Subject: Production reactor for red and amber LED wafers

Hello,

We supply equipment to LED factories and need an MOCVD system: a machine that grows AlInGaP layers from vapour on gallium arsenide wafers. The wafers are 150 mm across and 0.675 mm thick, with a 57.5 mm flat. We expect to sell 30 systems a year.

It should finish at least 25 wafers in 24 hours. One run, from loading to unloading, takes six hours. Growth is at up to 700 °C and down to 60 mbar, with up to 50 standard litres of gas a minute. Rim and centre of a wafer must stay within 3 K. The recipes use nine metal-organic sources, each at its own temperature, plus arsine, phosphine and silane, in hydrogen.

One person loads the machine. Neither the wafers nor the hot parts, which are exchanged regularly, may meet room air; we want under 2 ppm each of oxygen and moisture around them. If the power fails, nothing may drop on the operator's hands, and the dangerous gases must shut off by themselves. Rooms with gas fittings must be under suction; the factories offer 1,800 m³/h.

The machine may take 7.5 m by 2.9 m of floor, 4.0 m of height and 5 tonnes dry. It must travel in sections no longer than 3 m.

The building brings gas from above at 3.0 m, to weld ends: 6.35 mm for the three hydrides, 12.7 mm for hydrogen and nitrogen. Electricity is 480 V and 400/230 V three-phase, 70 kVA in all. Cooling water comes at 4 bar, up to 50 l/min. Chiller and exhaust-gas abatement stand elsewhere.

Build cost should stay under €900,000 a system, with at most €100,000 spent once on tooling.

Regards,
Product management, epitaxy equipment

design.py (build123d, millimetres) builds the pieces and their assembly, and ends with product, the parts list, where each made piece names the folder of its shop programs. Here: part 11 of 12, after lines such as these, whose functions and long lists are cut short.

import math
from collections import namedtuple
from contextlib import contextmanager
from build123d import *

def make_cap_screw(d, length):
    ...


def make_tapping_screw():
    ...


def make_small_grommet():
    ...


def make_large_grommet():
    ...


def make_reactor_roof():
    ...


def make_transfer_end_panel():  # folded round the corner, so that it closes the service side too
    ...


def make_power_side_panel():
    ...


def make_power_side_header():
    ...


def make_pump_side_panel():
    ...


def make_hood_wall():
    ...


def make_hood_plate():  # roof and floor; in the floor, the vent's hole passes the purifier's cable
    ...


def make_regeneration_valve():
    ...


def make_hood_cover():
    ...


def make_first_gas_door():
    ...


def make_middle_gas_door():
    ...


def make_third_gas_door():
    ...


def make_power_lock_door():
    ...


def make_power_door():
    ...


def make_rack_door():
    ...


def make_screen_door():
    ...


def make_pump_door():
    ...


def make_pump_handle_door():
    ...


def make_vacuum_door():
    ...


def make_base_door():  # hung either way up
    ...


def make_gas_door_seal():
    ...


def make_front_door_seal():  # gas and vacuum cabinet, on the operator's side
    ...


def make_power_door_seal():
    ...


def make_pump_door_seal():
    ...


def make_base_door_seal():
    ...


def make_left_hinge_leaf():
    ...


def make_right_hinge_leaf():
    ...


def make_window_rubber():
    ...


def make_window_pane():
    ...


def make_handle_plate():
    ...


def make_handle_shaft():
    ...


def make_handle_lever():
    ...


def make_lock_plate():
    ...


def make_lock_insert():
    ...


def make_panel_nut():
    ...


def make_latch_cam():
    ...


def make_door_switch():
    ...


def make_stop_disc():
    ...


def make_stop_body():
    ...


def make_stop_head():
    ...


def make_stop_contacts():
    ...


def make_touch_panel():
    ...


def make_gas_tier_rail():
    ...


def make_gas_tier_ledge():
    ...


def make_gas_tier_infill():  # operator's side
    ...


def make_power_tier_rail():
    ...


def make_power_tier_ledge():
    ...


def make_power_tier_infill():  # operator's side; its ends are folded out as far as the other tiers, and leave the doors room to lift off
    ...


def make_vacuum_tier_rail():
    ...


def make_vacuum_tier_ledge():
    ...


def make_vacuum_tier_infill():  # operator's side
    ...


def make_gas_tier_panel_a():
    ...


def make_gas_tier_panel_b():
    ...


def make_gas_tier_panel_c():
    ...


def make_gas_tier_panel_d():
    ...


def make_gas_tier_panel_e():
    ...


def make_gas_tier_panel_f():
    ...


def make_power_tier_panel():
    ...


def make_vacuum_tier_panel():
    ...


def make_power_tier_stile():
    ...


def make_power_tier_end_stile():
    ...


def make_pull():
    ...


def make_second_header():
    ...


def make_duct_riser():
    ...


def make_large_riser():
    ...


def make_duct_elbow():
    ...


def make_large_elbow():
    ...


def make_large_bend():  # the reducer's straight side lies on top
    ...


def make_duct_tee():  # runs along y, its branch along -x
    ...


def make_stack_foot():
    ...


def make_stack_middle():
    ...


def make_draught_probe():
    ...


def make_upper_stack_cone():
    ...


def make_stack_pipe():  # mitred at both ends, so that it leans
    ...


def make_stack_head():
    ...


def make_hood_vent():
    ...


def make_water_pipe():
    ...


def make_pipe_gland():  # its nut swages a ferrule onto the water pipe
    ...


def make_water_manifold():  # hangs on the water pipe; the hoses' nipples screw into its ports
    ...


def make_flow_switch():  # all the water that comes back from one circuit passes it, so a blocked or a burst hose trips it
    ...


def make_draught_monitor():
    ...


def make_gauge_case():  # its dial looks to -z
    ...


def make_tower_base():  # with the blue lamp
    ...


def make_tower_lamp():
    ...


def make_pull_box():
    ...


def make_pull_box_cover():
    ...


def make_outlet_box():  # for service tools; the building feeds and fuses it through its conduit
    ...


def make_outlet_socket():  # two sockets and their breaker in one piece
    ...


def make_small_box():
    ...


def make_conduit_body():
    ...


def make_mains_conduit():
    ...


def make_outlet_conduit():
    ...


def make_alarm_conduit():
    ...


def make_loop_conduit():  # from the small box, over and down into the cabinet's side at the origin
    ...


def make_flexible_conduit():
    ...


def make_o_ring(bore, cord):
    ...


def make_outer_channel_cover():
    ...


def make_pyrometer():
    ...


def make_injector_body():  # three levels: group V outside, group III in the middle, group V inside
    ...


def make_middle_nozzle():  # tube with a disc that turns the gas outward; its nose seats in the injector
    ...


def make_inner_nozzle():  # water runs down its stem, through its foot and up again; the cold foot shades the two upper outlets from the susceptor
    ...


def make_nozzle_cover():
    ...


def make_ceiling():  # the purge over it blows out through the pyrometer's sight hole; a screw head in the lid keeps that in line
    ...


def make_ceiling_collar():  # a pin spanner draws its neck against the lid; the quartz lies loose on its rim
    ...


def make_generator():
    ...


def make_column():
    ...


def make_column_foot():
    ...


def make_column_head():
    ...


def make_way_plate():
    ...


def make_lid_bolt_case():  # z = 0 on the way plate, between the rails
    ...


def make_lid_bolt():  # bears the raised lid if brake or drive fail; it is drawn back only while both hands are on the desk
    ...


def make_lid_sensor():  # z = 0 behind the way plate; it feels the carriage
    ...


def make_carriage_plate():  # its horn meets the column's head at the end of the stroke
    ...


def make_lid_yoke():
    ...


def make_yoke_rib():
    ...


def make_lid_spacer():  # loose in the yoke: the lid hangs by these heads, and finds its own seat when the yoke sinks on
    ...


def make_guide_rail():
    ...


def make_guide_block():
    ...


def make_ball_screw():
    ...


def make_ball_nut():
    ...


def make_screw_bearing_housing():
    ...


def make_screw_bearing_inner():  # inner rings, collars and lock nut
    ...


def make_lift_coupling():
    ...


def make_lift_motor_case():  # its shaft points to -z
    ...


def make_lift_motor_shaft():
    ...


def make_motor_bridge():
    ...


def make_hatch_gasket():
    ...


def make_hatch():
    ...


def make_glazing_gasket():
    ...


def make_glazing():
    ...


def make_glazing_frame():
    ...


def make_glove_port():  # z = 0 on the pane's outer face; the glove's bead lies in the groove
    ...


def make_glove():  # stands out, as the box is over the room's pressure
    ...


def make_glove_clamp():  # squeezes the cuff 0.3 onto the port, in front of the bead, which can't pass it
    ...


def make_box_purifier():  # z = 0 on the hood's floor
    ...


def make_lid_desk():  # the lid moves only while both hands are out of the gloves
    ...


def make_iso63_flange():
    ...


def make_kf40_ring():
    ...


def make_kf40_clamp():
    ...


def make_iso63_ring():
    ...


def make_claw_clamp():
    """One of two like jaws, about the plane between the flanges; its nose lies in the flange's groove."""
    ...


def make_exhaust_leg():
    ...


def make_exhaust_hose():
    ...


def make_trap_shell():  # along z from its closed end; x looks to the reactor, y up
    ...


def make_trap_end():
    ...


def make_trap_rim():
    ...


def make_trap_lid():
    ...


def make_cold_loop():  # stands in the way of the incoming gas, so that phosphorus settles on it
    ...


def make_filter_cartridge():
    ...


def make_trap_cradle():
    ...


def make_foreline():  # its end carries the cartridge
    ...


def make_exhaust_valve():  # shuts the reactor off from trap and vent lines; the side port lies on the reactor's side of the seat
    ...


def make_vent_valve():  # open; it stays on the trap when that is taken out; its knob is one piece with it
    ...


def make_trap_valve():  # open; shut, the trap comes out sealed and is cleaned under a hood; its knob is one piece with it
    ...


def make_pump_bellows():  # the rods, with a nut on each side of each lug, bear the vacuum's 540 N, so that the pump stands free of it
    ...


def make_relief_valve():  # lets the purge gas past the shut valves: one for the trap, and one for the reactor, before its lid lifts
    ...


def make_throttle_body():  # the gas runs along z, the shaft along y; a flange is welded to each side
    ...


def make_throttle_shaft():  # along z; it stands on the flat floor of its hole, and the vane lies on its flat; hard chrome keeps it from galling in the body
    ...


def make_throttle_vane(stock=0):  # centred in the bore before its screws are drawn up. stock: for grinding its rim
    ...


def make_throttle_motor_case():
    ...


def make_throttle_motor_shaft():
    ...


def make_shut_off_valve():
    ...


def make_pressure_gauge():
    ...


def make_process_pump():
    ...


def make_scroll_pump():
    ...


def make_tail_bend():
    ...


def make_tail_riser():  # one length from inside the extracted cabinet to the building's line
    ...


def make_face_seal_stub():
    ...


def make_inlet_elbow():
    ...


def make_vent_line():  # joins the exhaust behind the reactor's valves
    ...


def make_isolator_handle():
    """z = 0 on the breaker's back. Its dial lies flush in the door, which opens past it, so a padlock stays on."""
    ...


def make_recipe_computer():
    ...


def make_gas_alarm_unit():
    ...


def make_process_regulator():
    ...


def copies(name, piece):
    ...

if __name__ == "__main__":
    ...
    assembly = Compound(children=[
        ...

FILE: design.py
        *copies("Outer channel cover", make_outer_channel_cover()),  # Outer channel cover
        *copies("Injector body", make_injector_body()),  # Injector body
        *copies("Face seal stub", make_face_seal_stub()),  # Face seal stub
        *copies("Inlet elbow", make_inlet_elbow()),  # Inlet elbow
        *copies("Middle nozzle", make_middle_nozzle()),  # Middle nozzle
        *copies("Inner nozzle", make_inner_nozzle()),  # Inner nozzle
        *copies("Nozzle cover", make_nozzle_cover()),  # Nozzle cover
        *copies("Cap screw M6x25", make_cap_screw(6, 25)),  # Cap screw M6x25
        *copies("Pyrometer", make_pyrometer()),  # Pyrometer
        *copies("Ceiling", make_ceiling()),  # Ceiling
        *copies("Ceiling collar", make_ceiling_collar()),  # Ceiling collar
        *copies("Lid spacer", make_lid_spacer()),  # Lid spacer
        *copies("Column foot", make_column_foot()),  # Column foot
        *copies("Column", make_column()),  # Column
        *copies("Column head", make_column_head()),  # Column head
        *copies("Way plate", make_way_plate()),  # Way plate
        *copies("Guide rail", make_guide_rail()),  # Guide rail
        *copies("Guide block", make_guide_block()),  # Guide block
        *copies("Lid sensor", make_lid_sensor()),  # Lid sensor
        *copies("Lid bolt case", make_lid_bolt_case()),  # Lid bolt case
        *copies("Lid bolt", make_lid_bolt()),  # Lid bolt
        *copies("Lid yoke", make_lid_yoke()),  # Lid yoke
        *copies("Carriage plate", make_carriage_plate()),  # Carriage plate
        *copies("Yoke rib", make_yoke_rib()),  # Yoke rib
        *copies("Screw bearing housing", make_screw_bearing_housing()),  # Screw bearing housing
        *copies("Screw bearing inner", make_screw_bearing_inner()),  # Screw bearing inner
        *copies("Ball screw", make_ball_screw()),  # Ball screw
        *copies("Ball nut", make_ball_nut()),  # Ball nut
        *copies("Lift coupling", make_lift_coupling()),  # Lift coupling
        *copies("Motor bridge", make_motor_bridge()),  # Motor bridge
        *copies("Lift motor case", make_lift_motor_case()),  # Lift motor case
        *copies("Lift motor shaft", make_lift_motor_shaft()),  # Lift motor shaft
        *copies("Cap screw M10x30", make_cap_screw(10, 30)),  # Cap screw M10x30
        *copies("Hatch gasket", make_hatch_gasket()),  # Hatch gasket
        *copies("Hatch", make_hatch()),  # Hatch
        *copies("Glazing gasket", make_glazing_gasket()),  # Glazing gasket
        *copies("Glazing", make_glazing()),  # Glazing
        *copies("Glazing frame", make_glazing_frame()),  # Glazing frame
        *copies("Glove port", make_glove_port()),  # Glove port
        *copies("Glove", make_glove()),  # Glove
        *copies("Glove clamp", make_glove_clamp()),  # Glove clamp
        *copies("Exhaust leg", make_exhaust_leg()),  # Exhaust leg
        *copies("KF40 ring", make_kf40_ring()),  # KF40 ring
        *copies("KF40 clamp", make_kf40_clamp()),  # KF40 clamp
        *copies("Exhaust hose", make_exhaust_hose()),  # Exhaust hose
        *copies("Trap shell", make_trap_shell()),  # Trap shell
        *copies("Trap end", make_trap_end()),  # Trap end
        *copies("Trap rim", make_trap_rim()),  # Trap rim
        *copies("Foreline", make_foreline()),  # Foreline
        *copies("Trap valve", make_trap_valve()),  # Trap valve
        *copies("Pump bellows", make_pump_bellows()),  # Pump bellows
        *copies("Exhaust valve", make_exhaust_valve()),  # Exhaust valve
        *copies("Vent valve", make_vent_valve()),  # Vent valve
        *copies("ISO63 flange", make_iso63_flange()),  # ISO63 flange
        *copies("Trap cradle", make_trap_cradle()),  # Trap cradle
        *copies("Relief valve", make_relief_valve()),  # Relief valve
        *copies("Filter cartridge", make_filter_cartridge()),  # Filter cartridge
        *copies("O ring 278x5.3", make_o_ring(278, 5.3)),  # O ring 278x5.3
        *copies("Trap lid", make_trap_lid()),  # Trap lid
        *copies("Cold loop", make_cold_loop()),  # Cold loop
        *copies("Pressure gauge", make_pressure_gauge()),  # Pressure gauge
        *copies("Vent line", make_vent_line()),  # Vent line
        *copies("ISO63 ring", make_iso63_ring()),  # ISO63 ring
        *copies("Throttle body", make_throttle_body()),  # Throttle body
        *copies("Throttle shaft", make_throttle_shaft()),  # Throttle shaft
        *copies("Throttle vane", make_throttle_vane()),  # Throttle vane
        *copies("Throttle motor case", make_throttle_motor_case()),  # Throttle motor case
        *copies("Throttle motor shaft", make_throttle_motor_shaft()),  # Throttle motor shaft
        *copies("Claw clamp", make_claw_clamp()),  # Claw clamp
        *copies("Process pump", make_process_pump()),  # Process pump
        *copies("Shut off valve", make_shut_off_valve()),  # Shut off valve
        *copies("Tail bend", make_tail_bend()),  # Tail bend
        *copies("Tail riser", make_tail_riser()),  # Tail riser
        *copies("Scroll pump", make_scroll_pump()),  # Scroll pump
        *copies("Lid desk", make_lid_desk()),  # Lid desk
        *copies("Generator", make_generator()),  # Generator
        *copies("Hood wall", make_hood_wall()),  # Hood wall
        *copies("Hood plate", make_hood_plate()),  # Hood plate
        *copies("Regeneration valve", make_regeneration_valve()),  # Regeneration valve
        *copies("Hood vent", make_hood_vent()),  # Hood vent
        *copies("Tapping screw 4.8x13", make_tapping_screw()),  # Tapping screw 4.8x13
        *copies("Small grommet", make_small_grommet()),  # Small grommet
        *copies("Box purifier", make_box_purifier()),  # Box purifier
        *copies("Draught monitor", make_draught_monitor()),  # Draught monitor
        *copies("Water pipe", make_water_pipe()),  # Water pipe
        *copies("Water manifold", make_water_manifold()),  # Water manifold
        *copies("Flow switch", make_flow_switch()),  # Flow switch
        *copies("Door switch", make_door_switch()),  # Door switch
        *copies("Large grommet", make_large_grommet()),  # Large grommet
        *copies("Recipe computer", make_recipe_computer()),  # Recipe computer
        *copies("Process regulator", make_process_regulator()),  # Process regulator
        *copies("Gas alarm unit", make_gas_alarm_unit()),  # Gas alarm unit
        *copies("Power side panel", make_power_side_panel()),  # Power side panel
        *copies("Power side header", make_power_side_header()),  # Power side header
        *copies("Pump side panel", make_pump_side_panel()),  # Pump side panel
        *copies("Transfer end panel", make_transfer_end_panel()),  # Transfer end panel
        *copies("Reactor roof", make_reactor_roof()),  # Reactor roof
        *copies("Hood cover", make_hood_cover()),  # Hood cover
        *copies("Gauge case", make_gauge_case()),  # Gauge case
        *copies("Green lamp", make_tower_lamp()),  # Green lamp
        *copies("Amber lamp", make_tower_lamp()),  # Amber lamp
        *copies("Red lamp", make_tower_lamp()),  # Red lamp
        *copies("Tower base", make_tower_base()),  # Tower base
        *copies("Panel nut", make_panel_nut()),  # Panel nut
        *copies("Flexible conduit", make_flexible_conduit()),  # Flexible conduit
        *copies("Pull box", make_pull_box()),  # Pull box
        *copies("Mains conduit", make_mains_conduit()),  # Mains conduit
        *copies("Pull box cover", make_pull_box_cover()),  # Pull box cover
        *copies("Small box", make_small_box()),  # Small box
        *copies("Conduit body", make_conduit_body()),  # Conduit body
        *copies("Alarm conduit", make_alarm_conduit()),  # Alarm conduit
        *copies("Loop conduit", make_loop_conduit()),  # Loop conduit
        *copies("Outlet box", make_outlet_box()),  # Outlet box
        *copies("Outlet socket", make_outlet_socket()),  # Outlet socket
        *copies("Outlet conduit", make_outlet_conduit()),  # Outlet conduit
        *copies("Gas door seal", make_gas_door_seal()),  # Gas door seal
        *copies("First gas door", make_first_gas_door()),  # First gas door
        *copies("Right hinge leaf", make_right_hinge_leaf()),  # Right hinge leaf
        *copies("Handle plate", make_handle_plate()),  # Handle plate
        *copies("Handle shaft", make_handle_shaft()),  # Handle shaft
        *copies("Handle lever", make_handle_lever()),  # Handle lever
        *copies("Latch cam", make_latch_cam()),  # Latch cam
        *copies("Window rubber", make_window_rubber()),  # Window rubber
        *copies("Window pane", make_window_pane()),  # Window pane
        *copies("Stop disc", make_stop_disc()),  # Stop disc
        *copies("Stop body", make_stop_body()),  # Stop body
        *copies("Stop head", make_stop_head()),  # Stop head
        *copies("Stop contacts", make_stop_contacts()),  # Stop contacts
        *copies("Middle gas door", make_middle_gas_door()),  # Middle gas door
        *copies("Left hinge leaf", make_left_hinge_leaf()),  # Left hinge leaf
        *copies("Third gas door", make_third_gas_door()),  # Third gas door
        *copies("Power door seal", make_power_door_seal()),  # Power door seal
        *copies("Power lock door", make_power_lock_door()),  # Power lock door
        *copies("Lock plate", make_lock_plate()),  # Lock plate
        *copies("Lock insert", make_lock_insert()),  # Lock insert
        *copies("Power door", make_power_door()),  # Power door
        *copies("Rack door", make_rack_door()),  # Rack door
        *copies("Screen door", make_screen_door()),  # Screen door
        *copies("Touch panel", make_touch_panel()),  # Touch panel
        *copies("Pump door seal", make_pump_door_seal()),  # Pump door seal
        *copies("Pump door", make_pump_door()),  # Pump door
        *copies("Pump handle door", make_pump_handle_door()),  # Pump handle door
        *copies("Vacuum door", make_vacuum_door()),  # Vacuum door
        *copies("Base door seal", make_base_door_seal()),  # Base door seal
        *copies("Front door seal", make_front_door_seal()),  # Front door seal
        *copies("Pipe gland", make_pipe_gland()),  # Pipe gland
        *copies("Base door", make_base_door()),  # Base door
        *copies("Isolator handle", make_isolator_handle()),  # Isolator handle
        *copies("Power tier infill", make_power_tier_infill()),  # Power tier infill
        *copies("Power tier rail", make_power_tier_rail()),  # Power tier rail
        *copies("Power tier end stile", make_power_tier_end_stile()),  # Power tier end stile
        *copies("Power tier stile", make_power_tier_stile()),  # Power tier stile
        *copies("Power tier ledge", make_power_tier_ledge()),  # Power tier ledge
        *copies("Power tier panel", make_power_tier_panel()),  # Power tier panel
        *copies("Pull", make_pull()),  # Pull
        *copies("Gas tier infill", make_gas_tier_infill()),  # Gas tier infill
        *copies("Gas tier rail", make_gas_tier_rail()),  # Gas tier rail
        *copies("Gas tier ledge", make_gas_tier_ledge()),  # Gas tier ledge
        *copies("Gas tier panel A", make_gas_tier_panel_a()),  # Gas tier panel A
        *copies("Gas tier panel B", make_gas_tier_panel_b()),  # Gas tier panel B
        *copies("Gas tier panel C", make_gas_tier_panel_c()),  # Gas tier panel C
        *copies("Gas tier panel D", make_gas_tier_panel_d()),  # Gas tier panel D
        *copies("Gas tier panel E", make_gas_tier_panel_e()),  # Gas tier panel E
        *copies("Gas tier panel F", make_gas_tier_panel_f()),  # Gas tier panel F
        *copies("Vacuum tier infill", make_vacuum_tier_infill()),  # Vacuum tier infill
        *copies("Vacuum tier rail", make_vacuum_tier_rail()),  # Vacuum tier rail
        *copies("Vacuum tier ledge", make_vacuum_tier_ledge()),  # Vacuum tier ledge
        *copies("Vacuum tier panel", make_vacuum_tier_panel()),  # Vacuum tier panel
        *copies("Duct riser", make_duct_riser()),  # Duct riser
        *copies("Duct elbow", make_duct_elbow()),  # Duct elbow
        *copies("Duct tee", make_duct_tee()),  # Duct tee
        *copies("Second header", make_second_header()),  # Second header
        *copies("Large riser", make_large_riser()),  # Large riser
        *copies("Large elbow", make_large_elbow()),  # Large elbow
        *copies("Large bend", make_large_bend()),  # Large bend
        *copies("Stack foot", make_stack_foot()),  # Stack foot
        *copies("Stack middle", make_stack_middle()),  # Stack middle
        *copies("Upper stack cone", make_upper_stack_cone()),  # Upper stack cone
        *copies("Stack pipe", make_stack_pipe()),  # Stack pipe
        *copies("Stack head", make_stack_head()),  # Stack head
        *copies("Draught probe", make_draught_probe()),  # Draught probe
    ])

    product = {
        "name": "Planetary MOCVD reactor system, 7 x 150 mm",
        "yearly": 30,
